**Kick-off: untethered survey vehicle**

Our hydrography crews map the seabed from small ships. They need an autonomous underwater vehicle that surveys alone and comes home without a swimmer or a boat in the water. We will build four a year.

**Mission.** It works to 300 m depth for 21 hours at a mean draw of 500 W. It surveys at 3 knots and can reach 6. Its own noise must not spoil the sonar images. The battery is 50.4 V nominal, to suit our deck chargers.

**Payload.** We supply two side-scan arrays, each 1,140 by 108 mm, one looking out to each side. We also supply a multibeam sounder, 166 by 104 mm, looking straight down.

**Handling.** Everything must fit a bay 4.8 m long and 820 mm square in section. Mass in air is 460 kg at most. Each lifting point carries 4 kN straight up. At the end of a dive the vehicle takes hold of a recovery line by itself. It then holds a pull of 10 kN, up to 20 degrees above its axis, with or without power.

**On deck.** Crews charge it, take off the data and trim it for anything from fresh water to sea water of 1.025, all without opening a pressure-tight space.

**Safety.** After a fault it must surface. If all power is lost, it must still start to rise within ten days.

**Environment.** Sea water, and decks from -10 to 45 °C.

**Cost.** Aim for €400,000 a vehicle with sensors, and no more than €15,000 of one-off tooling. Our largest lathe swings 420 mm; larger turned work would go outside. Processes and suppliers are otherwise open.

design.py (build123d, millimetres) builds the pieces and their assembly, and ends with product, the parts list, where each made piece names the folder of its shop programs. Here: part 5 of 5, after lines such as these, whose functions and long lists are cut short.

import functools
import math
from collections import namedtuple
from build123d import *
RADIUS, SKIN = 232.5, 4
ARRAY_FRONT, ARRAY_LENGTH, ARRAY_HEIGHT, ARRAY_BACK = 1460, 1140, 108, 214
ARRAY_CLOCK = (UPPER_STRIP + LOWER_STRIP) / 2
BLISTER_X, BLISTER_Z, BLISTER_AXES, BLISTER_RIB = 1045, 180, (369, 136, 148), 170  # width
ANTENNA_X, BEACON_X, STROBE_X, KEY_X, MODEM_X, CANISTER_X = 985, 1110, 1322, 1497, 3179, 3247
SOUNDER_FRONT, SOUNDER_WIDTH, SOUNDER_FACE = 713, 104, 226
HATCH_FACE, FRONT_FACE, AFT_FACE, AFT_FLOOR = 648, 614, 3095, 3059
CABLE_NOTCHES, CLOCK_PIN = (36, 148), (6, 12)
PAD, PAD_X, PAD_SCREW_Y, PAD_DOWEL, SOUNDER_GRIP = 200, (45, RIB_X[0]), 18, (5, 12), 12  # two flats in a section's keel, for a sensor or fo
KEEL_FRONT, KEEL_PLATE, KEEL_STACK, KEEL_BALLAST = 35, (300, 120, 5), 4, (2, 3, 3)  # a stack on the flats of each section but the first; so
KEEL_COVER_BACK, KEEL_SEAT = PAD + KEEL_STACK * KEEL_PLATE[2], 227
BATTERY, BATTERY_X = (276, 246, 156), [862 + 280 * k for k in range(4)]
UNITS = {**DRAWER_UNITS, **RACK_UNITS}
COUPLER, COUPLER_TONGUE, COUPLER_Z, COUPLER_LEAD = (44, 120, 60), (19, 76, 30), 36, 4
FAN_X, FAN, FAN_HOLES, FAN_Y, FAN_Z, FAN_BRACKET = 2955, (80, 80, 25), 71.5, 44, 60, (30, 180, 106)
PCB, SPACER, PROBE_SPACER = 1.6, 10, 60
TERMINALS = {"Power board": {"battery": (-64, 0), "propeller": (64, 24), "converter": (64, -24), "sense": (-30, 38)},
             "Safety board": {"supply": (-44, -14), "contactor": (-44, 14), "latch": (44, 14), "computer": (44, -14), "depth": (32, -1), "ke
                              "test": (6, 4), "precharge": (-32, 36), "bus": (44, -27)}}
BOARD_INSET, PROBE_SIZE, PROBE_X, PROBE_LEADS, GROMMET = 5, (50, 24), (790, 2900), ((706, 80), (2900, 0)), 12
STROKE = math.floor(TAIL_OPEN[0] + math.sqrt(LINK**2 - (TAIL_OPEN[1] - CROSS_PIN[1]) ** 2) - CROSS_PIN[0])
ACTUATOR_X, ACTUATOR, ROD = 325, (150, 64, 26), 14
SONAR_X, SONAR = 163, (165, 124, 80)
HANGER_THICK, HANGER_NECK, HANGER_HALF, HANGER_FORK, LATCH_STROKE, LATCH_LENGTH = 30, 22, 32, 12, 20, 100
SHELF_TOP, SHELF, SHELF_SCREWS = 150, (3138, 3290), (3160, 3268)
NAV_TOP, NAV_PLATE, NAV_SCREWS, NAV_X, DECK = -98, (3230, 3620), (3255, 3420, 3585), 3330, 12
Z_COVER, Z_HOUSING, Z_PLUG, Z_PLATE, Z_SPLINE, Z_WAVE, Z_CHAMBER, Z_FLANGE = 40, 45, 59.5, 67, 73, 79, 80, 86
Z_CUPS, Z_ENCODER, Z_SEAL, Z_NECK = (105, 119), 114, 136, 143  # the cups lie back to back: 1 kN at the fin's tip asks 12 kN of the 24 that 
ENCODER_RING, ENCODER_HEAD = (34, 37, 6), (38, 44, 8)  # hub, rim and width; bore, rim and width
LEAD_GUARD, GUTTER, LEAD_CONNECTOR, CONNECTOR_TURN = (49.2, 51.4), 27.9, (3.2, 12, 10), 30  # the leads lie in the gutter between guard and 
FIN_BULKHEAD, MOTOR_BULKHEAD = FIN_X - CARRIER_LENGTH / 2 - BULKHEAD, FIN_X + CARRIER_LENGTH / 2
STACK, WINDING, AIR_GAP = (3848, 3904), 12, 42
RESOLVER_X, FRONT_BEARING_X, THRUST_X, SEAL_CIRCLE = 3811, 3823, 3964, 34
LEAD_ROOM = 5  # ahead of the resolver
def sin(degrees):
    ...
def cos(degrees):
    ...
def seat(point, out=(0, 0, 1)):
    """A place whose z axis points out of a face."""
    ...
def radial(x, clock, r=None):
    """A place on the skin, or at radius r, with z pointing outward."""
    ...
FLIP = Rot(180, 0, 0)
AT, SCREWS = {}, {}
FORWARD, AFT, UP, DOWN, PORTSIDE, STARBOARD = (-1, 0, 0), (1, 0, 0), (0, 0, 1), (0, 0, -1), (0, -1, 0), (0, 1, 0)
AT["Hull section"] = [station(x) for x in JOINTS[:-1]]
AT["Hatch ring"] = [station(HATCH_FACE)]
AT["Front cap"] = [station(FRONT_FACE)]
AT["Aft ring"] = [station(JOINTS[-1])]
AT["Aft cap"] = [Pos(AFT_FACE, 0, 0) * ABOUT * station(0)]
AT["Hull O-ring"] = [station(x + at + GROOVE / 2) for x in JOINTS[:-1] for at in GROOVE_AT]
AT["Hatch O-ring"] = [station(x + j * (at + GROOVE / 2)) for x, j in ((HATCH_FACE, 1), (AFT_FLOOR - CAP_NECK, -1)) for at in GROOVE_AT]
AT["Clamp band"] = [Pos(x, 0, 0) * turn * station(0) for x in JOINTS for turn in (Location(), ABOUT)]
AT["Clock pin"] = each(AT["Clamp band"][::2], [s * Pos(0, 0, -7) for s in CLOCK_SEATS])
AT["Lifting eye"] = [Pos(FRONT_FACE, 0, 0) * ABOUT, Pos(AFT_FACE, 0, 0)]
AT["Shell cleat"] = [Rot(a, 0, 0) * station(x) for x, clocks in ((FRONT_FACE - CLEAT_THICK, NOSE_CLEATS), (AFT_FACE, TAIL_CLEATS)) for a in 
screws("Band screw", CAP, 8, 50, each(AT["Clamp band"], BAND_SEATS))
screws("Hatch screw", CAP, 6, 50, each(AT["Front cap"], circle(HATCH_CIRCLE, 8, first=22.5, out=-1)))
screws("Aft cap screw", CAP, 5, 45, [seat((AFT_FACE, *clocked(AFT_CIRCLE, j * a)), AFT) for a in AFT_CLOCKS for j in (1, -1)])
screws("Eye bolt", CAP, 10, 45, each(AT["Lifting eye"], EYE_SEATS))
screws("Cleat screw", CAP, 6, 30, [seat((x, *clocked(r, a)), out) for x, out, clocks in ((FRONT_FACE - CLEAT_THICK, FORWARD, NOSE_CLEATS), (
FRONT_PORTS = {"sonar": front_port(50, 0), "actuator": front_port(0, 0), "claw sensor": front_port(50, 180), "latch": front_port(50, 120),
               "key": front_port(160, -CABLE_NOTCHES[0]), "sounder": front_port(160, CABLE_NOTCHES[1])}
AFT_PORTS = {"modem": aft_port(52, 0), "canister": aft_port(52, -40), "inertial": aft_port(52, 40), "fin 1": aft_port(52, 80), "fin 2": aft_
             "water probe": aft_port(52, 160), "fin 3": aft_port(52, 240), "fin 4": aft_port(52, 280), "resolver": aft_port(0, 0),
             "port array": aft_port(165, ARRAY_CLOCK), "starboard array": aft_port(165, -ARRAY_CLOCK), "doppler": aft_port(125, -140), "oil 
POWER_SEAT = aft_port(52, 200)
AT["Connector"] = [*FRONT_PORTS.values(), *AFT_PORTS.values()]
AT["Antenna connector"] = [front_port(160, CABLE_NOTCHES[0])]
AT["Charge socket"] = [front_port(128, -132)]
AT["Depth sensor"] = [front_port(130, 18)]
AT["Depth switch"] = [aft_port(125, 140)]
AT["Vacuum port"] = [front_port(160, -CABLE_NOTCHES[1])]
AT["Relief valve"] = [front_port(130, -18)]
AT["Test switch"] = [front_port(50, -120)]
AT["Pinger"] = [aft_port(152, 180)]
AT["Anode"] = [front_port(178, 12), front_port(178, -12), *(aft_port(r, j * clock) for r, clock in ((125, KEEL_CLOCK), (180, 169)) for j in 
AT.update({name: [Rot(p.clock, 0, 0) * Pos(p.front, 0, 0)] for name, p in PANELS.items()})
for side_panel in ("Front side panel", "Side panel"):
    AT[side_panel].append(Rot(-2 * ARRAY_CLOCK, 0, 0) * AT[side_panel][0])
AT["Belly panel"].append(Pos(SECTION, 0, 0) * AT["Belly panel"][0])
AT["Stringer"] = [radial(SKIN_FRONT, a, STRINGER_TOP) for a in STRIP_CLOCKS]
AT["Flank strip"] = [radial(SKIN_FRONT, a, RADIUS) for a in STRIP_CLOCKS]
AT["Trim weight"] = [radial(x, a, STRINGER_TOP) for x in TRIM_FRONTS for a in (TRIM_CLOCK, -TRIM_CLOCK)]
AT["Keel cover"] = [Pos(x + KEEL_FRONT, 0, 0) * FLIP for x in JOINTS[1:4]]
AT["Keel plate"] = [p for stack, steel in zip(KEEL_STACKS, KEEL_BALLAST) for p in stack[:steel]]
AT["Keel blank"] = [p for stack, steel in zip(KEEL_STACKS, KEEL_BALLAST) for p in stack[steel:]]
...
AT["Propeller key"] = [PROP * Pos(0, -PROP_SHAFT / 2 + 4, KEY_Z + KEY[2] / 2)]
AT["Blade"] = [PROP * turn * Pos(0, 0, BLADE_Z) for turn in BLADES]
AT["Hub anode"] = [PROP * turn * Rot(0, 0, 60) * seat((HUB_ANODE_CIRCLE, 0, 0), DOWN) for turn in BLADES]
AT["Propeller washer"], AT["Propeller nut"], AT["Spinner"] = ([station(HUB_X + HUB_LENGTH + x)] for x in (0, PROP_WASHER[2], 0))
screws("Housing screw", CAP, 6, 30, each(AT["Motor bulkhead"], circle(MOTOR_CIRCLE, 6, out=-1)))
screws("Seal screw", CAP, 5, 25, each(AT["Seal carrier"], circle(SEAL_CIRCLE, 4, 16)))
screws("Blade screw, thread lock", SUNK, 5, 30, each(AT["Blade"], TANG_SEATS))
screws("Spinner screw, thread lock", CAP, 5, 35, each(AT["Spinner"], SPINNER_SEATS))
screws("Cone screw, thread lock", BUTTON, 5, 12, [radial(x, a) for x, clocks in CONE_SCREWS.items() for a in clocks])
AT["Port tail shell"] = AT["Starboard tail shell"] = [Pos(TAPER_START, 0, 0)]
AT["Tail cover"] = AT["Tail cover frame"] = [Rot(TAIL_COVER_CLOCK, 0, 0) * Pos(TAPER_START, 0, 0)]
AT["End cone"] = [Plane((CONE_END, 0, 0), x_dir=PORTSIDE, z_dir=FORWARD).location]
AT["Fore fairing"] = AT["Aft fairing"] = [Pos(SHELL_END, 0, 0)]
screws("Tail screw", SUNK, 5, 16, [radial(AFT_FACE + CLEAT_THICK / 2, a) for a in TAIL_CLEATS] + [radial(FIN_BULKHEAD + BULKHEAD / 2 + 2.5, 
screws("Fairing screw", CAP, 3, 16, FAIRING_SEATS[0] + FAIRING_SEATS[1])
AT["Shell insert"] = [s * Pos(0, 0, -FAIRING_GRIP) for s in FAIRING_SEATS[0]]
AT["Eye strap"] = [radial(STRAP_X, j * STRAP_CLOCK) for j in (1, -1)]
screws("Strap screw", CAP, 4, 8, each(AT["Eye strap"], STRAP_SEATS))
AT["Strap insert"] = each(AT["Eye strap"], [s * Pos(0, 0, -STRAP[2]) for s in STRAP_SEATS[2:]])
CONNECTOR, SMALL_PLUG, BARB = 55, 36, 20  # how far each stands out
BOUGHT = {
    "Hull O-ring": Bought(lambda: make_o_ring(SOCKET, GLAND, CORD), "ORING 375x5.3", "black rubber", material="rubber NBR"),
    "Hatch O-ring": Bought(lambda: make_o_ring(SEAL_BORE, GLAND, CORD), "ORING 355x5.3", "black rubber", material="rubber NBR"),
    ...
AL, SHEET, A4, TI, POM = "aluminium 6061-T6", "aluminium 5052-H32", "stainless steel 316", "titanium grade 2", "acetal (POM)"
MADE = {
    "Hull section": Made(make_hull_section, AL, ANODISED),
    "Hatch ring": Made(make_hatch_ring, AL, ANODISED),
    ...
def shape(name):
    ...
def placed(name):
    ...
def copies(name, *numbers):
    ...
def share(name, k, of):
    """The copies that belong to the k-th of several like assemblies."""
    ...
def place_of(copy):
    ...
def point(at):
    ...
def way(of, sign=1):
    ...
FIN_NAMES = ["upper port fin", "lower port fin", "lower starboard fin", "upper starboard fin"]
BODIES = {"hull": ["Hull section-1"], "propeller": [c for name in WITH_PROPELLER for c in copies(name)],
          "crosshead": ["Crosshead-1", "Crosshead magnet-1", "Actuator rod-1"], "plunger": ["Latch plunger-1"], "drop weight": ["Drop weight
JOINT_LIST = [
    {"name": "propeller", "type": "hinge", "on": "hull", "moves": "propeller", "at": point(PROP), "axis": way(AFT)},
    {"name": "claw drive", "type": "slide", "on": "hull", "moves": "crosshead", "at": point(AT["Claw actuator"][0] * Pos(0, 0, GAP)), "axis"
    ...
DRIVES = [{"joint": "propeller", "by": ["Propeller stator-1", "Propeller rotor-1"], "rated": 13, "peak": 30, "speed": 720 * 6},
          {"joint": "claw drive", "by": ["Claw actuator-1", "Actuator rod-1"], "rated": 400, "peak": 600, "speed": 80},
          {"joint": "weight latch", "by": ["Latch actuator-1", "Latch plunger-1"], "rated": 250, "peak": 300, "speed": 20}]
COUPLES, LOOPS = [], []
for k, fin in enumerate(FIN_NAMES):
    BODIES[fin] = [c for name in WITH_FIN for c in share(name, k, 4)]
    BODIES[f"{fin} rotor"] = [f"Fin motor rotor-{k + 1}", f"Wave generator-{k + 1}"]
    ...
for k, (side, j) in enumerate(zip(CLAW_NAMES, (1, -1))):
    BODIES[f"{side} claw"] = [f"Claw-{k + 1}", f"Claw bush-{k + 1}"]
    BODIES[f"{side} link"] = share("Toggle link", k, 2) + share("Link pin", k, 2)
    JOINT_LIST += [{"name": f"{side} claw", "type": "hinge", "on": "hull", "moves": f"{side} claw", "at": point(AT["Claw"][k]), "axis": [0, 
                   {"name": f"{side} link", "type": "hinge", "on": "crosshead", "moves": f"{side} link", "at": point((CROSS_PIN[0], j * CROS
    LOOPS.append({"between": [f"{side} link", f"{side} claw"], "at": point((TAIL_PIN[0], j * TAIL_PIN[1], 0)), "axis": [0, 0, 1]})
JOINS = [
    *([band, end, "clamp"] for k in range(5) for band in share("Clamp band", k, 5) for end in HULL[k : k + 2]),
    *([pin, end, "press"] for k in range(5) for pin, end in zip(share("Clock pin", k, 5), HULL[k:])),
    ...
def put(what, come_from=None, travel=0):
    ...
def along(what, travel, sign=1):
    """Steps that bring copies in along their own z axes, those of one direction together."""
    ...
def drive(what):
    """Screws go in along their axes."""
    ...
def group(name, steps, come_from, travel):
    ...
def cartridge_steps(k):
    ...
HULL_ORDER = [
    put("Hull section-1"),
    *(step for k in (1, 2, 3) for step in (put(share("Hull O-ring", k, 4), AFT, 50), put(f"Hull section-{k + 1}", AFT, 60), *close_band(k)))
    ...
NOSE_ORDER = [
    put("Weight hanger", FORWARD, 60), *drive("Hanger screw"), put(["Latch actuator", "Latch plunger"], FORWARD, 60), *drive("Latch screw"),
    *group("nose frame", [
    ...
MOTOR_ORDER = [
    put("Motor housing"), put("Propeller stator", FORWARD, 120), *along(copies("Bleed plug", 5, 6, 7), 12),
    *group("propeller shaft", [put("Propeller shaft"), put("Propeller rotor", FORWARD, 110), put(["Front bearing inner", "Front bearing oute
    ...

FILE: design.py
TAIL_ORDER = [
    put("Side frame", AFT, 80), *drive("Frame bolt, thread lock"),
    *group("navigation", [put("Navigation plate"), put("Navigation dowel", UP, 30), put("Doppler log", DOWN, 20), *drive("Doppler screw"), put("Water probe", DOWN, 20), *drive(copies("Sensor screw")[:2]),
                          put(["Inertial unit", "Compensator"], UP, 20), put("Fill valve", DOWN, 30), *drive(copies("Sensor screw")[2:])], DOWN, 240),
    *group("modem", [put("Modem shelf"), put(["Modem", "Canister socket"], UP, 40), *group("guard", [put("Modem guard"), *along("Guard insert", 12)], UP, 150), *drive("Modem screw"), *along("Jam nut-5", 20), put("Data canister", UP, 20)], UP, 60), *drive("Deck screw"),
    *group("tail drives", [put("Fin carrier"), *(step for k in range(4) for step in group(f"fin cartridge {k + 1}", cartridge_steps(k), FINS[k], 80)), *drive("Cartridge screw"),
                           *group("propeller motor", MOTOR_ORDER, AFT, 200), *along("Motor bolt", 100), put("Fin bulkhead", FORWARD, 40), *drive("Carrier screw")], AFT, 60), *drive("Bulkhead bolt, thread lock"),
    put("Tail foam-1", STARBOARD, 120), put("Tail foam-2", PORTSIDE, 120), *along("Foam washer", 10), *drive("Foam bolt"),
]
SKIN_ORDER = [
    *(put(foam, way(place * seat((0, 0, 0), STARBOARD)), 60) for foam, place in zip(copies("Hull foam"), AT["Hull foam"])),
    *along("Sonar array", 40), *drive("Array screw"), *along("Stringer", 30), *drive("Stringer screw"),
    *along("Sounder dowel", 12), put("Multibeam sounder", DOWN, 30), *drive("Sounder screw"),
    *group("front belly", [put("Front belly panel"), put(share("Trim weight", 0, 2), UP, 100), *drive(share("Trim screw", 0, 2))], DOWN, 120),
    put("Belly panel", DOWN, 120), *group("aft belly", [put("Aft belly panel"), put(share("Trim weight", 1, 2), UP, 100), *drive(share("Trim screw", 1, 2))], DOWN, 120), *drive("Belly screw"),
    *along(["Front side panel", "Side panel"], 60),
    *group("front covers", [put("Blister cover"), put("Key cover", UP, 130), put(["Antenna", "Beacon", "Key switch"], UP, 20), *along(copies("Jam nut", 1, 2, 3), 15),
                       *group("blister ribs", [put("Blister rib"), *along("Rib insert", 14)], UP, 140), *drive("Rib screw")], UP, 200),
    put(["Middle cover", "Narrow cover", "Aft cover"], UP, 200), *along("Flank strip", 20), *drive("Strip screw"),
    *group("blister shell", [put("Blister"), *along("Strobe", 25), *along("Jam nut-4", 20)], UP, 140), *drive("Blister screw"),
    *group("upper nose", [put("Upper nose shell"), *group("window", [put("Nose window"), *along("Window insert", 8)], (1, 0, -1), 220), *drive("Window screw")], UP, 290),
    *group("lower nose", [put("Lower nose shell"), *group("service frame", [put("Service frame"), *along(share("Service insert", 0, 2), 8)], way(AT["Service frame"][0], -1), 60)], DOWN, 230), *drive("Nose screw"),
    put("End cone", AFT, 420), *drive("Cone screw, thread lock"), put("Port tail shell", PORTSIDE, 240),
    *group("starboard tail", [put("Starboard tail shell"), *group("tail cover frame", [put("Tail cover frame"), *along(share("Service insert", 1, 2), 8)], way(AT["Tail cover frame"][0], -1), 60)], STARBOARD, 240),
    *drive("Tail screw"), *along(["Shell insert", "Strap insert"], 8), *along("Eye strap", 80), *drive("Strap screw"),
    put(["Fore fairing", "Aft fairing"], UP, 200), *along("Fairing screw", 60),
    put("Drive pin", AFT, 60), *along("Fin", 140), *along("Fin tip", 10), *drive("Fin screw, nylon patch"), *drive("Tip screw"), put("Propeller key", PROP * seat((0, 0, 0), PORTSIDE), 15),
    *group("propeller", [put("Propeller hub"), put("Blade", FORWARD, 30), *drive("Blade screw, thread lock"), *along("Hub anode", 15)], AFT, 90),
    put("Propeller washer", AFT, 30), put("Propeller nut", AFT, 30), put("Spinner", AFT, 30), *along("Spinner screw, thread lock", 80),
]
# Before a dive the key is held to the test switch, which draws the plunger, and the weight is offered up through the keel on a new link.
DECK_ORDER = [
    {"group": "weight", "steps": [put("Drop weight"), put("Release link", UP, 35)]}, {**put("@weight", DOWN, 130), "aside": {"Latch plunger-1": [-LATCH_STROKE, 0, 0]}},
    *along(["Service cover", "Tail cover"], 20), *drive("Service screw"),
    *(put([c for name in ("Keel blank", "Keel plate") for c in copies(name) if round(-place_of(c).position.Z) == r], DOWN, 40) for r in range(PAD, KEEL_COVER_BACK, KEEL_PLATE[2])),
    put("Keel cover", DOWN, 20), *drive("Keel screw"),
]


# ================================================================ cables
def cable(d, *stops, finish="black rubber"):
    """Stops are a point and the way that the cable runs there."""
    return {"d": d, "finish": finish, "through": [["hull", point(at), way(toward)] for at, toward in stops]}


def leave(place, length):
    return place * Pos(0, 0, length), way(place)


def enter(place, length):
    return place * Pos(0, 0, length), way(place, -1)

def under_skin(x, clock, toward=AFT, r=221.5):
    return radial(x, clock, r), toward


def round_about(clock, sign):
    return 0, -sign * cos(clock), -sign * sin(clock)


def u_turn(port, clock, toward):
    """From a connector on a cap's rim, out and back along the hull."""
    start, r = port * Pos(0, 0, CONNECTOR), math.hypot(port.position.Y, port.position.Z)
    bend = (221.5 - r) / 2
    return [leave(port, CONNECTOR), (radial(start.position.X - toward[0] * bend, clock, r + bend), way(radial(0, clock, 1))), under_skin(start.position.X, clock, toward)]


def to_stud(d, port, clock, x):
    """Along the top of the hull and up into a stud."""
    sign = -math.copysign(1, clock)
    return cable(d, *u_turn(port, clock, AFT), under_skin(x - 70, clock), under_skin(x, clock * 0.55, round_about(clock * 0.55, sign), 206), ((x, 19 * sign, 200), (0, -sign, 0)), ((x, 0, RADIUS - 13), UP))


def hop(d, start, end, height, finish="black rubber"):
    """Up from one terminal, across and down to another."""
    a, b = Vector(start), Vector(end)
    across = Vector(b.X - a.X, b.Y - a.Y, 0)
    bend, run = min(across.length / 2, 4 * d + 6), across.normalized()
    rise = [(Vector(p.X, p.Y, height - bend), toward) for p, toward in ((a, UP), (b, DOWN))]
    top = [(Vector(p.X, p.Y, height) + run * s, run) for p, s in ((a, bend), (b, -bend))][: 1 + (across.length > 2 * bend + 1)]
    return cable(d, (a, UP), *[r for r in rise[:1] if r[0].Z > a.Z + 1], *top, *[r for r in rise[1:] if r[0].Z > b.Z + 1], (b, DOWN), finish=finish)


def lid(name, x=0, y=0, k=0):
    """A terminal on top of a unit in the drawer or the rack."""
    height = UNITS[name].size[2] if name in UNITS else BATTERY[2] if name == "Battery" else COUPLER[2]
    return AT[name][k].position + Vector(x, y, height)


def terminal(board, name):
    return (AT[board][0] * Pos(*TERMINALS[board][name], PCB + 2)).position


def from_front_cap(port, lane):
    """Inside the hull: from a port, over the batteries, to the drawer's socket."""
    p, end = port.position, lid("Coupler socket", 12, lane)
    inside = Vector(p.X + 30, p.Y, p.Z)
    climb = [((HATCH_FACE + 2, p.Y, p.Z), AFT), ((HATCH_FACE + 24, p.Y * 0.96, p.Z + 26), UP), ((HATCH_FACE + 32, p.Y * 0.8, 40), UP)] if p.Z < -100 else [((HATCH_FACE - 6, p.Y, p.Z), AFT), ((700, p.Y, (p.Z + 105) / 2), (0.5, 0, 1))] * (p.Z < 60)
    return cable(4, (inside, AFT), *climb, ((770, lane, 105), AFT), ((end.X - 30, lane, 105), AFT), ((end.X, lane, 75), DOWN), (end, DOWN), finish="grey rubber")


def to_aft_cap(d, start, port, lane, height=85, finish="grey rubber"):
    """Inside the hull: from a unit in the rack, over the fans, to a port."""
    a, p = Vector(start), port.position
    return cable(d, (a, UP), ((a.X, a.Y, height - 36), UP), ((a.X + 36, a.Y, height), AFT), ((FAN_X + 5, lane, height), AFT), ((AFT_FLOOR - 4, p.Y, p.Z), AFT), ((p.X - 26, p.Y, p.Z), AFT), finish=finish)


def past_inertial(d, port, side, z, *ends):
    return cable(d, leave(port, CONNECTOR), ((3275, side * 95, z), AFT), ((3560, side * 95, z), AFT), *ends)


def in_cartridge(k, *stops):
    return cable(2, *((FINS[k] * Pos(*at), way(FINS[k] * seat((0, 0, 0), toward))) for at, toward in stops), finish="red rubber")


def in_gutter(*stops):
    """Stops of a lead that runs round a cartridge's gutter, each an angle and a height."""
    return [((GUTTER * cos(a), GUTTER * sin(a), z), (sin(a), -cos(a), 0)) for a, z in stops]


def probe_lead(k, over, end):
    (x, y), start = PROBE_LEADS[k], (AT["Leak probe"][k] * Pos(0, 0, PCB + 2)).position
    aside = [(((start.X + x) / 2, y * 0.75, UNDER - 30), (x - start.X, y, 0))] * bool(y)
    return cable(3, (start, UP), *aside, ((x, y, UNDER - 4), UP), ((x, y, 40), UP), *over, (end, DOWN), finish=BLUE)


RED, BLUE = "red rubber", "blue rubber"
OIL, CHARGE = AT["Compensator"][0], AT["Charge socket"][0]
hose = lambda k, start, toward: cable(6, (OIL * Pos(*start), toward), ((FIN_BULKHEAD - 12, *tuple(AT["Hose barb"][k].position)[1:]), AFT), enter(AT["Hose barb"][k], BARB), finish="clear")
PLUG_IN = MOTOR_PORTS["motor"].position + Vector(26, 0, 0)
RADIOS = ("Satellite modem", "UHF radio", "WiFi bridge")

# Rails
#   50.4 V, 80 A: four batteries > bus fuse > contactor, all on the drawer > drawer coupler > power board, fused 40 A to the propeller driver and 25 A to the converter
#                 (45 A with everything at its rating, 67 A for the seconds of the propeller's peak)
#   50.4 V, 3 A:  bus fuse > precharge resistor > precharge relay, across the contactor. The safety board closes the contactor only once the bus has stopped rising (0.1 s, 6 A at first),
#                 and the contactor's auxiliary contact then starts the converter. A bus that stays up with both open shows a weld
#   50.4 V, 2 A:  bus fuse, ahead of the contactor > drawer coupler > the emergency battery's charger
#   charging:     socket in the front cap > charge diode > bus fuse, so the socket's pins are dead
#   24 V, 25 A:   converter > four fin drivers, claw driver, sonar electronics, and the load switch > avoidance sonar, modem, inertial unit, Doppler log, satellite modem, UHF radio and WiFi bridge
#   12 V, 12 A:   converter > vehicle and payload computers, network switch, two fans; through the computers' ports the water probe, depth sensor, oil level sensor and claw sensor
#   5 V, 5 A:     converter > encoders (through their drivers) and data canister (through the payload computer)
#   14.4 V, 5 A:  emergency battery > safety board, fused 3 A through the key switch to the coils of contactor and precharge relay, and 7 A through the depth switch or the test switch to the weight latch.
#                 Either branch feeds the controller and the leak probes
# The propeller driver reaches the stator by the two motor plugs and the resolver by the port "resolver"; each fin driver reaches its motor, Hall sensors and encoder by ten cores through the ports "fin 1" to "fin 4";
# the claw driver reaches its actuator and encoder through the drawer coupler and the port "actuator". The three radios reach the antenna by coaxial lines through the coupler and the antenna connector.
# The key switch, a leak or a silent vehicle computer opens the contactor, which cuts every drive but the weight latch. Under water the latch pulls unless the controller holds it off,
# so a lost key, an open key lead, a blown 3 A fuse or a dead controller drops the weight. On deck the latch has no supply but by the test switch, and with the key out nothing draws on the emergency battery.
# Beacon and pinger have their own cells, and the beacon feeds the strobe.
CABLES = [
    # nose
    cable(8, ((SONAR_X + SONAR[0], 0, 50), AFT), enter(FRONT_PORTS["sonar"], CONNECTOR)),
    cable(7, ((ACTUATOR_X + ACTUATOR[0], 0, 0), AFT), enter(FRONT_PORTS["actuator"], CONNECTOR)),
    cable(4, leave(AT["Claw sensor"][0], 28), ((170, 0, -70), AFT), enter(FRONT_PORTS["claw sensor"], CONNECTOR)),
    cable(5, leave(AT["Latch actuator"][0], LATCH_LENGTH), ((396, -22, -120), PORTSIDE), ((418, -44, -120), AFT), ((450, -44, -120), AFT), ((492, -44, -72), UP), enter(FRONT_PORTS["latch"], CONNECTOR)),
    # between hull and skin
    to_stud(6, AT["Antenna connector"][0], CABLE_NOTCHES[0], ANTENNA_X), to_stud(4, FRONT_PORTS["key"], -CABLE_NOTCHES[0], KEY_X),
    cable(3, leave(AT["Strobe"][0] * FLIP, 14), ((STROBE_X - 28, 0, 250), FORWARD), ((BLISTER_X + BLISTER_RIB + 20, 0, 266), FORWARD), ((BLISTER_X + BLISTER_RIB - 15, 0, 266), FORWARD),
          ((BEACON_X, 60, 266), FORWARD), ((BEACON_X - 62, 28, 266), PORTSIDE), ((BEACON_X - 30, 0, 266), AFT)),  # with slack to lay the blister aside
    cable(7, *u_turn(FRONT_PORTS["sounder"], CABLE_NOTCHES[1], AFT), under_skin(740, CABLE_NOTCHES[1]), ((790, -80, -203), (0, 1, -0.4)), ((790, -SOUNDER_WIDTH / 2, -211), STARBOARD)),
    *(cable(8, *u_turn(AFT_PORTS[f"{side} array"], clock, FORWARD), under_skin(ARRAY_FRONT + ARRAY_LENGTH, clock, FORWARD)) for side, clock in (("port", ARRAY_CLOCK), ("starboard", -ARRAY_CLOCK))),
    # tail
    cable(6, leave(AFT_PORTS["modem"], CONNECTOR), ((3187, 0, 71), UP), enter(UNIT_PLUGS["Modem"], SMALL_PLUG)),
    cable(6, leave(AFT_PORTS["canister"], CONNECTOR), ((CANISTER_X, 0, 105), UP), ((CANISTER_X, 0, SHELF_TOP - DECK - 11), UP)),
    *(cable(8, leave(AFT_PORTS[port], CONNECTOR), enter(UNIT_PLUGS[name], SMALL_PLUG)) for port, name in (("inertial", "Inertial unit"), ("doppler", "Doppler log"))),
    cable(5, leave(AFT_PORTS["water probe"], CONNECTOR), ((3208, -45, -95), (0, -0.4, -1)), ((3265, -84, -134), AFT), ((3400, -84, -134), AFT), (AT["Water probe"][0] * Pos(-14, 14, 30), (1, 1, 0))),
    cable(4, leave(AFT_PORTS["oil level"], CONNECTOR), ((3400, -60, 90), AFT), ((3460, 0, 30), DOWN), (OIL * Pos(-40, 0, 94), DOWN)),
    *(past_inertial(7, AFT_PORTS[f"fin {k + 1}"], side, z, enter(AT["Drive plug"][k], SMALL_PLUG)) for k, (side, z) in enumerate(((-1, 12), (-1, -26), (1, -26), (1, 12)))),
    past_inertial(10, POWER_SEAT, 1, -52, ((3680, 0, PLUG_IN.Z), AFT), enter(AT["Motor plug"][0], CONNECTOR)),
    past_inertial(6, AFT_PORTS["resolver"], -1, -6, ((3680, 0, 0), AFT), enter(AT["Drive plug"][4], SMALL_PLUG)),
    # oil hoses
    hose(0, (30, -12, 92), UP), hose(3, (30, 12, 92), UP), hose(1, (80, -28, 28), AFT), hose(2, (80, 28, 28), AFT), hose(4, (55, 0, 94), UP),
    cable(6, leave(AT["Fill valve"][0] * FLIP, DECK + 10), ((3268, 84, -68), (1, 0.4, 0)), ((NAV_X, 94, -68), AFT), ((3400, 94, -68), AFT), (OIL * Pos(-60, 45, 49), PORTSIDE), finish="clear"),
    # inside the drives
    *(in_cartridge(k, ((-30.3, -2, Z_PLUG), (0.5, 1, 0)), *in_gutter(*((a, Z_PLUG) for a in (155, 120, 80, CONNECTOR_TURN + 12)))) for k in range(4)),
    *(in_cartridge(k, *in_gutter(*((a, Z_PLUG + 2) for a in (CONNECTOR_TURN - 12, -25, -70, -120)), (-150, Z_PLATE - 1.6)), ((-23.2, -5.8, Z_PLATE - 1.6), (0.6, 1, 0))) for k in range(4)),
    *(in_cartridge(k, *in_gutter((CONNECTOR_TURN - 12, Z_PLUG - 1), *((a, Z_PLUG - 3) for a in (-25, -70, -115, -162))), ((*LEAD_WAY, Z_PLATE - 1), UP), ((*LEAD_WAY, Z_ENCODER - 6.5), UP), ((1.5 - ENCODER_HEAD[1] / 2, 0, Z_ENCODER), AFT)) for k in range(4)),
    *(cable(3, (PLUG_IN + (0, y, 0), AFT), ((STACK[0] - WINDING + 1, y, -45), (0.3, 0, -1)), finish=RED) for y in (-4, 0, 4)),
    cable(1.2, ((RESOLVER_X - LEAD_ROOM, 0, 2), (LEAD_ROOM, 0, 14)), ((RESOLVER_X, 0, 16), (LEAD_ROOM, 0, 14)), finish=RED),
    # battery drawer
    cable(8, leave(CHARGE * FLIP, 30), (CHARGE * Pos(0, 0, -38), AFT), ((690, 96, -46), UP), ((690, 98, 45), UP), ((732, 88, 88), AFT), ((1822, 88, 88), AFT), ((1860, 88, 50), DOWN), (lid("Charge diode", -15, -6), DOWN), finish=RED),
    *(from_front_cap(port, lane) for port, lane in zip([FRONT_PORTS["sounder"], *AT["Antenna connector"], *(FRONT_PORTS[n] for n in ("latch", "sonar", "actuator", "claw sensor", "key")), *AT["Depth sensor"], *AT["Test switch"]], (-54, -46, -38, -30, 22, 30, 46, 54, 38))),
    *(hop(10, lid("Battery", 60, y, k), lid("Bus fuse", -10, y), 92, RED) for k, y in enumerate((-18, 18, -6, 6))),
    hop(8, lid("Charge diode", 15, 13), lid("Bus fuse", 10, 30), -30, RED), hop(10, lid("Bus fuse", 10, -25), lid("Contactor", -14, -14), 5, RED), hop(10, lid("Contactor", 14, -14), lid("Coupler socket", -8, -20), 10, RED),
    hop(3, lid("Bus fuse", 10, 8), lid("Coupler socket", -8, 20), -25, RED), hop(3, lid("Contactor", 14, 18), lid("Coupler socket", -8, -4), -15),
    hop(3, lid("Bus fuse", -14, 33), lid("Precharge resistor", -14), -50, RED), hop(3, lid("Precharge resistor", 14), lid("Precharge relay", 14), -42, RED),
    hop(3, lid("Precharge relay", -14), lid("Contactor", 14, -4), -18, RED), hop(3, lid("Precharge relay"), lid("Coupler socket", -8, -44), -22),
    probe_lead(0, [((770, 30, 120), AFT), ((900, 0, 120), AFT), ((1884, 0, 120), AFT), ((1924, 0, 80), DOWN)], lid("Coupler socket", 12)),
    # rack: power
    hop(10, lid("Coupler plug", -10, -10), terminal("Power board", "battery"), 0, RED), hop(10, terminal("Power board", "propeller"), lid("Propeller driver", -55, 36), 45, RED),
    hop(8, terminal("Power board", "converter"), lid("Converter", -55, -24), -25, RED),
    hop(5, lid("Converter", -20, 30), lid("Vehicle computer", -20, -30), 0, RED), hop(5, lid("Converter", 80, -20), lid("Payload computer", -70, -20), 20, RED),
    hop(6, lid("Converter", 80, 20), lid("Sonar electronics", -70, -30), 72, RED), hop(4, lid("Converter", -60, 20), lid("Network switch", 20, -25), 15, RED),
    *(hop(5, lid("Converter", 12 * k, 5), lid(name, 0, -25, copy), 70, RED) for k, (name, copy) in enumerate([*(("Fin driver", k) for k in range(4)), ("Claw driver", 0)])),
    hop(5, lid("Converter", 60, -35), lid("Load switch", -22, -35), 30, RED),
    *(hop(3, lid("Converter", 80, y), fan.position + (-FAN[2] / 2, 0, FAN[0] / 2), 62, RED) for fan, y in zip(AT["Fan"], (-5, -45))),
    *(hop(3, lid("Load switch", -22, 8 * k), lid(name, 24), 58, RED) for k, name in enumerate(RADIOS)), hop(4, lid("Load switch", -22, -18), lid("Coupler plug", 14, -50), 24, RED),
    *(to_aft_cap(4, lid("Load switch", 0, y), AFT_PORTS[port], y - 62, 30, RED) for port, y in (("modem", 30), ("inertial", 20), ("doppler", 40))),
    hop(3, lid("Coupler plug", 14, -30), lid("Emergency battery", 20, -25), 16, RED), hop(4, lid("Emergency battery", -20, 20), terminal("Safety board", "supply"), 64, RED),
    # rack: signals
    hop(3, terminal("Power board", "sense"), terminal("Safety board", "bus"), -55), hop(3, lid("Coupler plug", 0, -40), lid("Converter", -80, -40), -5), hop(3, terminal("Safety board", "computer"), lid("Vehicle computer", -70, -20), -8),
    hop(5, lid("Coupler plug", -14, 50), lid("Network switch", -15, 10), -15), hop(7, lid("Coupler plug", -14, 36), lid("Vehicle computer", -70, 0), 35), hop(6, lid("Coupler plug", -14, 22), lid("Sonar electronics", -80, 0), 76),
    hop(6, lid("Coupler plug", -14, 8), lid("Claw driver", 0, 10), 96), *(hop(3, lid("Coupler plug", 0, 30 + 8 * k), lid(name, -24), 10) for k, name in enumerate(RADIOS)),
    *(hop(3, lid("Vehicle computer", 70, y), lid(name), 2) for name, y in zip(RADIOS, (-45, -10))),
    *(hop(5, lid("Network switch", 10, y), lid(name, x, side), height, BLUE) for name, y, x, side, height in (("Vehicle computer", 28, -40, 35, 5), ("Payload computer", 0, -40, 35, 62), ("Sonar electronics", 14, -40, 35, 80), ("WiFi bridge", -12, 0, 0, 20))),
    hop(4, lid("Vehicle computer", 60, -25), lid("Propeller driver", -20, 35), 68), hop(4, lid("Vehicle computer", 60, 35), lid("Fin driver", 0, 30), 68),
    *(hop(4, lid("Fin driver", 8, 30, k), lid("Fin driver", 38, 30, k), -58) for k in range(4)), hop(4, lid("Propeller driver", 60, -25), lid("Load switch", -22, -8), -40),
    *(hop(3, terminal("Safety board", name), lid("Coupler plug", 14, y), -10) for name, y in (("contactor", 40), ("latch", -18), ("key", 4), ("front leak", -8), ("test", 28), ("precharge", 52))),
    probe_lead(1, [((2860, 10, 110), FORWARD), ((2150, 91, 110), FORWARD), ((2112, 91, 60), DOWN)], terminal("Safety board", "aft leak")),
    # rack: to the aft cap
    to_aft_cap(10, lid("Propeller driver", 50, 10), POWER_SEAT, -10, 12), to_aft_cap(5, lid("Propeller driver", 50, 32), AFT_PORTS["resolver"], -24, 24),
    *(to_aft_cap(6, lid("Fin driver", 0, 0, k), AFT_PORTS[f"fin {k + 1}"], 25 + 10 * k, 10) for k in range(4)),
    to_aft_cap(4, terminal("Safety board", "depth"), AT["Depth switch"][0], -95, 100),
    *(to_aft_cap(5, lid(name, 50, y), AFT_PORTS[port], lane) for name, y, port, lane in (
        ("Vehicle computer", 5, "modem", 10), ("Vehicle computer", 15, "inertial", 0), ("Vehicle computer", 25, "doppler", 85), ("Vehicle computer", -5, "oil level", -60), ("Payload computer", 0, "canister", -10),
        ("Payload computer", -20, "water probe", -40), ("Sonar electronics", -30, "port array", -110), ("Sonar electronics", 30, "starboard array", 110))),
]

def entry(name):
    """A piece's line in the parts list."""
    if name in MADE:
        return {"folder": name.lower().replace(" ", "_"), "material": MADE[name].material, "finish": MADE[name].finish}
    if name in SCREWS:
        standard, size, length, _ = SCREWS[name]
        in_gear = name in ("Spline screw", "Flexspline screw, thread lock")  # class 12.9, as the gear asks; they lie in oil
        black = in_gear or name in ("Fin screw, nylon patch", "Tip screw", "Strip screw")
        return {"bought": f"{standard} M{size}x{length}", "finish": "blackened steel" if black else "stainless steel", "material": "alloy steel 42CrMo4" if in_gear else A4}
    bought, part = BOUGHT[name], shape(name)
    threads = part.studs + [{"male": False, "d": b.tap, "pitch": b.pitch, "from": tuple(b.at), "to": tuple(b.at + b.along * b.tap_depth)} for b in part.bores if b.tap]
    words = {"bought": bought.sold_as, "finish": bought.finish, "grams": bought.grams, "material": bought.material, "threads": threads}
    return {word: value for word, value in words.items() if value}


if __name__ == "__main__":
    assembly = Compound(children=[
        *placed("Hull section"),  # Hull section
        *placed("Hatch ring"),  # Hatch ring
        *placed("Front cap"),  # Front cap
        *placed("Aft ring"),  # Aft ring
        *placed("Aft cap"),  # Aft cap
        *placed("Hull O-ring"),  # Hull O-ring
        *placed("Hatch O-ring"),  # Hatch O-ring
        *placed("Clamp band"),  # Clamp band
        *placed("Clock pin"),  # Clock pin
        *placed("Lifting eye"),  # Lifting eye
        *placed("Shell cleat"),  # Shell cleat
        *placed("Band screw"),  # Band screw
        *placed("Hatch screw"),  # Hatch screw
        *placed("Aft cap screw"),  # Aft cap screw
        *placed("Eye bolt"),  # Eye bolt
        *placed("Cleat screw"),  # Cleat screw
        *placed("Connector"),  # Connector
        *placed("Antenna connector"),  # Antenna connector
        *placed("Charge socket"),  # Charge socket
        *placed("Depth sensor"),  # Depth sensor
        *placed("Depth switch"),  # Depth switch
        *placed("Vacuum port"),  # Vacuum port
        *placed("Relief valve"),  # Relief valve
        *placed("Test switch"),  # Test switch
        *placed("Anode"),  # Anode
        *placed("Blister cover"),  # Blister cover
        *placed("Key cover"),  # Key cover
        *placed("Middle cover"),  # Middle cover
        *placed("Narrow cover"),  # Narrow cover
        *placed("Aft cover"),  # Aft cover
        *placed("Front side panel"),  # Front side panel
        *placed("Side panel"),  # Side panel
        *placed("Front belly panel"),  # Front belly panel
        *placed("Belly panel"),  # Belly panel
        *placed("Aft belly panel"),  # Aft belly panel
        *placed("Stringer"),  # Stringer
        *placed("Flank strip"),  # Flank strip
        *placed("Trim weight"),  # Trim weight
        *placed("Keel plate"),  # Keel plate
        *placed("Keel blank"),  # Keel blank
        *placed("Keel cover"),  # Keel cover
        *placed("Keel screw"),  # Keel screw
        *placed("Hull foam"),  # Hull foam
        *placed("Sonar array"),  # Sonar array
        *placed("Multibeam sounder"),  # Multibeam sounder
        *placed("Sounder dowel"),  # Sounder dowel
        *placed("Blister"),  # Blister
        *placed("Blister rib"),  # Blister rib
        *placed("Antenna"),  # Antenna
        *placed("Beacon"),  # Beacon
        *placed("Key switch"),  # Key switch
        *placed("Strobe"),  # Strobe
        *placed("Stringer screw"),  # Stringer screw
        *placed("Strip screw"),  # Strip screw
        *placed("Belly screw"),  # Belly screw
        *placed("Trim screw"),  # Trim screw
        *placed("Sounder screw"),  # Sounder screw
        *placed("Array screw"),  # Array screw
        *placed("Blister screw"),  # Blister screw
        *placed("Rib screw"),  # Rib screw
        *placed("Rib insert"),  # Rib insert
        *placed("Battery tray"),  # Battery tray
        *placed("Rack tray"),  # Rack tray
        *placed("Runner"),  # Runner
        *placed("Tray bracket"),  # Tray bracket
        *placed("Tray hoop"),  # Tray hoop
        *placed("Battery"),  # Battery
        *placed("Coupler plug"),  # Coupler plug
        *placed("Coupler socket"),  # Coupler socket
        *placed("Contactor"),  # Contactor
        *placed("Bus fuse"),  # Bus fuse
        *placed("Charge diode"),  # Charge diode
        *placed("Precharge relay"),  # Precharge relay
        *placed("Precharge resistor"),  # Precharge resistor
        *placed("Network switch"),  # Network switch
        *placed("Converter"),  # Converter
        *placed("Vehicle computer"),  # Vehicle computer
        *placed("Satellite modem"),  # Satellite modem
        *placed("UHF radio"),  # UHF radio
        *placed("WiFi bridge"),  # WiFi bridge
        *placed("Payload computer"),  # Payload computer
        *placed("Sonar electronics"),  # Sonar electronics
        *placed("Propeller driver"),  # Propeller driver
        *placed("Emergency battery"),  # Emergency battery
        *placed("Fin driver"),  # Fin driver
        *placed("Claw driver"),  # Claw driver
        *placed("Load switch"),  # Load switch
        *placed("Fan bracket"),  # Fan bracket
        *placed("Fan"),  # Fan
        *placed("Fan screw"),  # Fan screw
        *placed("Power board"),  # Power board
        *placed("Safety board"),  # Safety board
        *placed("Leak probe"),  # Leak probe
        *placed("Grommet"),  # Grommet
        *placed("Board spacer"),  # Board spacer
        *placed("Probe spacer"),  # Probe spacer
        *placed("Runner screw"),  # Runner screw
        *placed("Hoop screw"),  # Hoop screw
        *placed("Bracket screw, thread lock"),  # Bracket screw, thread lock
        *placed("Bracket washer"),  # Bracket washer
        *placed("Tray screw, thread lock"),  # Tray screw, thread lock
        *placed("Battery screw, thread lock"),  # Battery screw, thread lock
        *placed("Unit screw"),  # Unit screw
        *placed("Board screw"),  # Board screw
        *placed("Probe spacer screw"),  # Probe spacer screw
        *placed("Probe screw"),  # Probe screw
        *placed("Upper nose shell"),  # Upper nose shell
        *placed("Nose window"),  # Nose window
        *placed("Lower nose shell"),  # Lower nose shell
        *placed("Service cover"),  # Service cover
        *placed("Service frame"),  # Service frame
        *placed("Service screw"),  # Service screw
        *placed("Service insert"),  # Service insert
        *placed("Upper claw plate"),  # Upper claw plate
        *placed("Lower claw plate"),  # Lower claw plate
        *placed("Root block"),  # Root block
        *placed("Side strip"),  # Side strip
        *placed("Slot filler"),  # Slot filler
        *placed("Claw"),  # Claw
        *placed("Claw bush"),  # Claw bush
        *placed("Claw pin"),  # Claw pin
        *placed("Claw pin clip"),  # Claw pin clip
        *placed("Toggle link"),  # Toggle link
        *placed("Link pin"),  # Link pin
        *placed("Crosshead"),  # Crosshead
        *placed("Crosshead magnet"),  # Crosshead magnet
        *placed("Claw sensor"),  # Claw sensor
        *placed("Claw spring"),  # Claw spring
        *placed("Claw actuator"),  # Claw actuator
        *placed("Actuator rod"),  # Actuator rod
        *placed("Avoidance sonar"),  # Avoidance sonar
        *placed("Weight hanger"),  # Weight hanger
        *placed("Drop weight"),  # Drop weight
        *placed("Release link"),  # Release link
        *placed("Latch actuator"),  # Latch actuator
        *placed("Latch plunger"),  # Latch plunger
        *placed("Nose foam"),  # Nose foam
        *placed("Slot cleat"),  # Slot cleat
        *placed("Root bolt"),  # Root bolt
        *placed("Plate bolt"),  # Plate bolt
        *placed("Strip bolt"),  # Strip bolt
        *placed("Plate nut"),  # Plate nut
        *placed("Actuator screw"),  # Actuator screw
        *placed("Sonar screw"),  # Sonar screw
        *placed("Hanger screw"),  # Hanger screw
        *placed("Latch screw"),  # Latch screw
        *placed("Nose foam bolt"),  # Nose foam bolt
        *placed("Lower foam bolt"),  # Lower foam bolt
        *placed("Window screw"),  # Window screw
        *placed("Window insert"),  # Window insert
        *placed("Nose screw"),  # Nose screw
        *placed("Side frame"),  # Side frame
        *placed("Modem shelf"),  # Modem shelf
        *placed("Navigation plate"),  # Navigation plate
        *placed("Modem"),  # Modem
        *placed("Modem guard"),  # Modem guard
        *placed("Canister socket"),  # Canister socket
        *placed("Data canister"),  # Data canister
        *placed("Inertial unit"),  # Inertial unit
        *placed("Doppler log"),  # Doppler log
        *placed("Navigation dowel"),  # Navigation dowel
        *placed("Compensator"),  # Compensator
        *placed("Water probe"),  # Water probe
        *placed("Pinger"),  # Pinger
        *placed("Fill valve"),  # Fill valve
        *placed("Tail foam"),  # Tail foam
        *placed("Jam nut"),  # Jam nut
        *placed("Frame bolt, thread lock"),  # Frame bolt, thread lock
        *placed("Bulkhead bolt, thread lock"),  # Bulkhead bolt, thread lock
        *placed("Deck screw"),  # Deck screw
        *placed("Modem screw"),  # Modem screw
        *placed("Guard insert"),  # Guard insert
        *placed("Doppler screw"),  # Doppler screw
        *placed("Sensor screw"),  # Sensor screw
        *placed("Foam bolt"),  # Foam bolt
        *placed("Foam washer"),  # Foam washer
        *placed("Nose foam washer"),  # Nose foam washer
        *placed("Fin bulkhead"),  # Fin bulkhead
        *placed("Fin carrier"),  # Fin carrier
        *placed("Fin housing"),  # Fin housing
        *placed("Fin shaft"),  # Fin shaft
        *placed("Motor plate"),  # Motor plate
        *placed("Cartridge cover"),  # Cartridge cover
        *placed("Fin motor stator"),  # Fin motor stator
        *placed("Fin motor rotor"),  # Fin motor rotor
        *placed("Circular spline"),  # Circular spline
        *placed("Flexspline"),  # Flexspline
        *placed("Wave generator"),  # Wave generator
        *placed("Fin"),  # Fin
        *placed("Fin tip"),  # Fin tip
        *placed("Fin bearing inner"),  # Fin bearing inner
        *placed("Fin bearing outer"),  # Fin bearing outer
        *placed("Encoder ring"),  # Encoder ring
        *placed("Encoder head"),  # Encoder head
        *placed("Fin circlip"),  # Fin circlip
        *placed("Fin shim"),  # Fin shim
        *placed("Fin seal"),  # Fin seal
        *placed("Cartridge O-ring"),  # Cartridge O-ring
        *placed("Drive pin"),  # Drive pin
        *placed("Drive plug"),  # Drive plug
        *placed("Motor plug"),  # Motor plug
        *placed("Hose barb"),  # Hose barb
        *placed("Bleed plug"),  # Bleed plug
        *placed("Lead grommet"),  # Lead grommet
        *placed("Lead guard"),  # Lead guard
        *placed("Lead connector"),  # Lead connector
        *placed("Cartridge screw"),  # Cartridge screw
        *placed("Spline screw"),  # Spline screw
        *placed("Flexspline screw, thread lock"),  # Flexspline screw, thread lock
        *placed("Fin motor screw"),  # Fin motor screw
        *placed("Cover screw"),  # Cover screw
        *placed("Carrier screw"),  # Carrier screw
        *placed("Motor bolt"),  # Motor bolt
        *placed("Fin screw, nylon patch"),  # Fin screw, nylon patch
        *placed("Tip screw"),  # Tip screw
        *placed("Motor bulkhead"),  # Motor bulkhead
        *placed("Motor housing"),  # Motor housing
        *placed("Seal carrier"),  # Seal carrier
        *placed("Propeller stator"),  # Propeller stator
        *placed("Propeller rotor"),  # Propeller rotor
        *placed("Resolver stator"),  # Resolver stator
        *placed("Resolver rotor"),  # Resolver rotor
        *placed("Front bearing inner"),  # Front bearing inner
        *placed("Front bearing outer"),  # Front bearing outer
        *placed("Thrust bearing inner"),  # Thrust bearing inner
        *placed("Thrust bearing outer"),  # Thrust bearing outer
        *placed("Seal sleeve"),  # Seal sleeve
        *placed("Sleeve circlip"),  # Sleeve circlip
        *placed("Face seal seat"),  # Face seal seat
        *placed("Face seal ring"),  # Face seal ring
        *placed("Motor O-ring"),  # Motor O-ring
        *placed("Carrier O-ring"),  # Carrier O-ring
        *placed("Shaft O-ring"),  # Shaft O-ring
        *placed("Propeller shaft"),  # Propeller shaft
        *placed("Propeller hub"),  # Propeller hub
        *placed("Propeller key"),  # Propeller key
        *placed("Blade"),  # Blade
        *placed("Hub anode"),  # Hub anode
        *placed("Propeller washer"),  # Propeller washer
        *placed("Propeller nut"),  # Propeller nut
        *placed("Spinner"),  # Spinner
        *placed("Housing screw"),  # Housing screw
        *placed("Seal screw"),  # Seal screw
        *placed("Blade screw, thread lock"),  # Blade screw, thread lock
        *placed("Spinner screw, thread lock"),  # Spinner screw, thread lock
        *placed("Cone screw, thread lock"),  # Cone screw, thread lock
        *placed("Port tail shell"),  # Port tail shell
        *placed("Starboard tail shell"),  # Starboard tail shell
        *placed("Tail cover"),  # Tail cover
        *placed("Tail cover frame"),  # Tail cover frame
        *placed("End cone"),  # End cone
        *placed("Fore fairing"),  # Fore fairing
        *placed("Aft fairing"),  # Aft fairing
        *placed("Tail screw"),  # Tail screw
        *placed("Fairing screw"),  # Fairing screw
        *placed("Shell insert"),  # Shell insert
        *placed("Eye strap"),  # Eye strap
        *placed("Strap screw"),  # Strap screw
        *placed("Strap insert"),  # Strap insert
    ])

    product = {
        "name": "A18-E autonomous underwater vehicle",
        "yearly": 4,
        "pieces": {name: entry(name) for name in AT},
        "bodies": BODIES,
        "joins": JOINS,
        "joints": JOINT_LIST,
        "loops": LOOPS,
        "couples": COUPLES,
        "drives": DRIVES,
        "stops": [{"joint": "claw drive", "at": 0, "between": ["Crosshead-1", "Lower claw plate-1"]}, {"joint": "claw drive", "at": STROKE, "between": ["Actuator rod-1", "Claw actuator-1"]},
                  {"joint": "weight latch", "at": LATCH_STROKE, "between": ["Latch plunger-1", "Latch actuator-1"]}],
        "springs": [{"copy": "Claw spring-1", "from": ["crosshead", point(AT["Claw spring"][0])], "to": ["hull", point((ACTUATOR_X, 0, 0))]}],
        "cables": CABLES,
        "order": HULL_ORDER + NOSE_ORDER + TAIL_ORDER + SKIN_ORDER + DECK_ORDER,
        "balances": True,  # it swims
        "stands": False,  # out of the water it hangs by its eyes or lies in a cradle, which is not part of it
        "show": [
            {"move": {"propeller": 720, **dict(zip(FIN_NAMES, (20, 20, -20, -20)))}, "seconds": 1.5, "steady": True},
            {"move": {"propeller": 1440, **dict(zip(FIN_NAMES, (-20, 20, 20, -20)))}, "seconds": 1.5, "steady": True},
            {"move": {"propeller": 1980, "claw drive": STROKE, **dict.fromkeys(FIN_NAMES, 0)}, "seconds": 1.2, "steady": True},
            {"move": {"propeller": 2160, "claw drive": 0}, "seconds": 1},
            {"move": {"weight latch": LATCH_STROKE}, "seconds": 1},
            {"move": {"weight drop": 105}, "seconds": 0.6},
        ],
        "spec": {"size": [4250, None, None], "grams": 410000, "depth_m": 300, "volts": 50.4, "watts": 500, "run_hours": 21, "ip": 68, "use": "sea water, outdoor", "celsius": [-10, 45], "ambient": 35, "rpm": 720,
                 "loads": [*({"on": eye, "newtons": 4000, "way": way(UP)} for eye in copies("Lifting eye")), *({"on": claw, "newtons": 5000, "way": way((-cos(rise), 0, sin(rise)))} for claw in copies("Claw") for rise in (0, 20))]},
    }
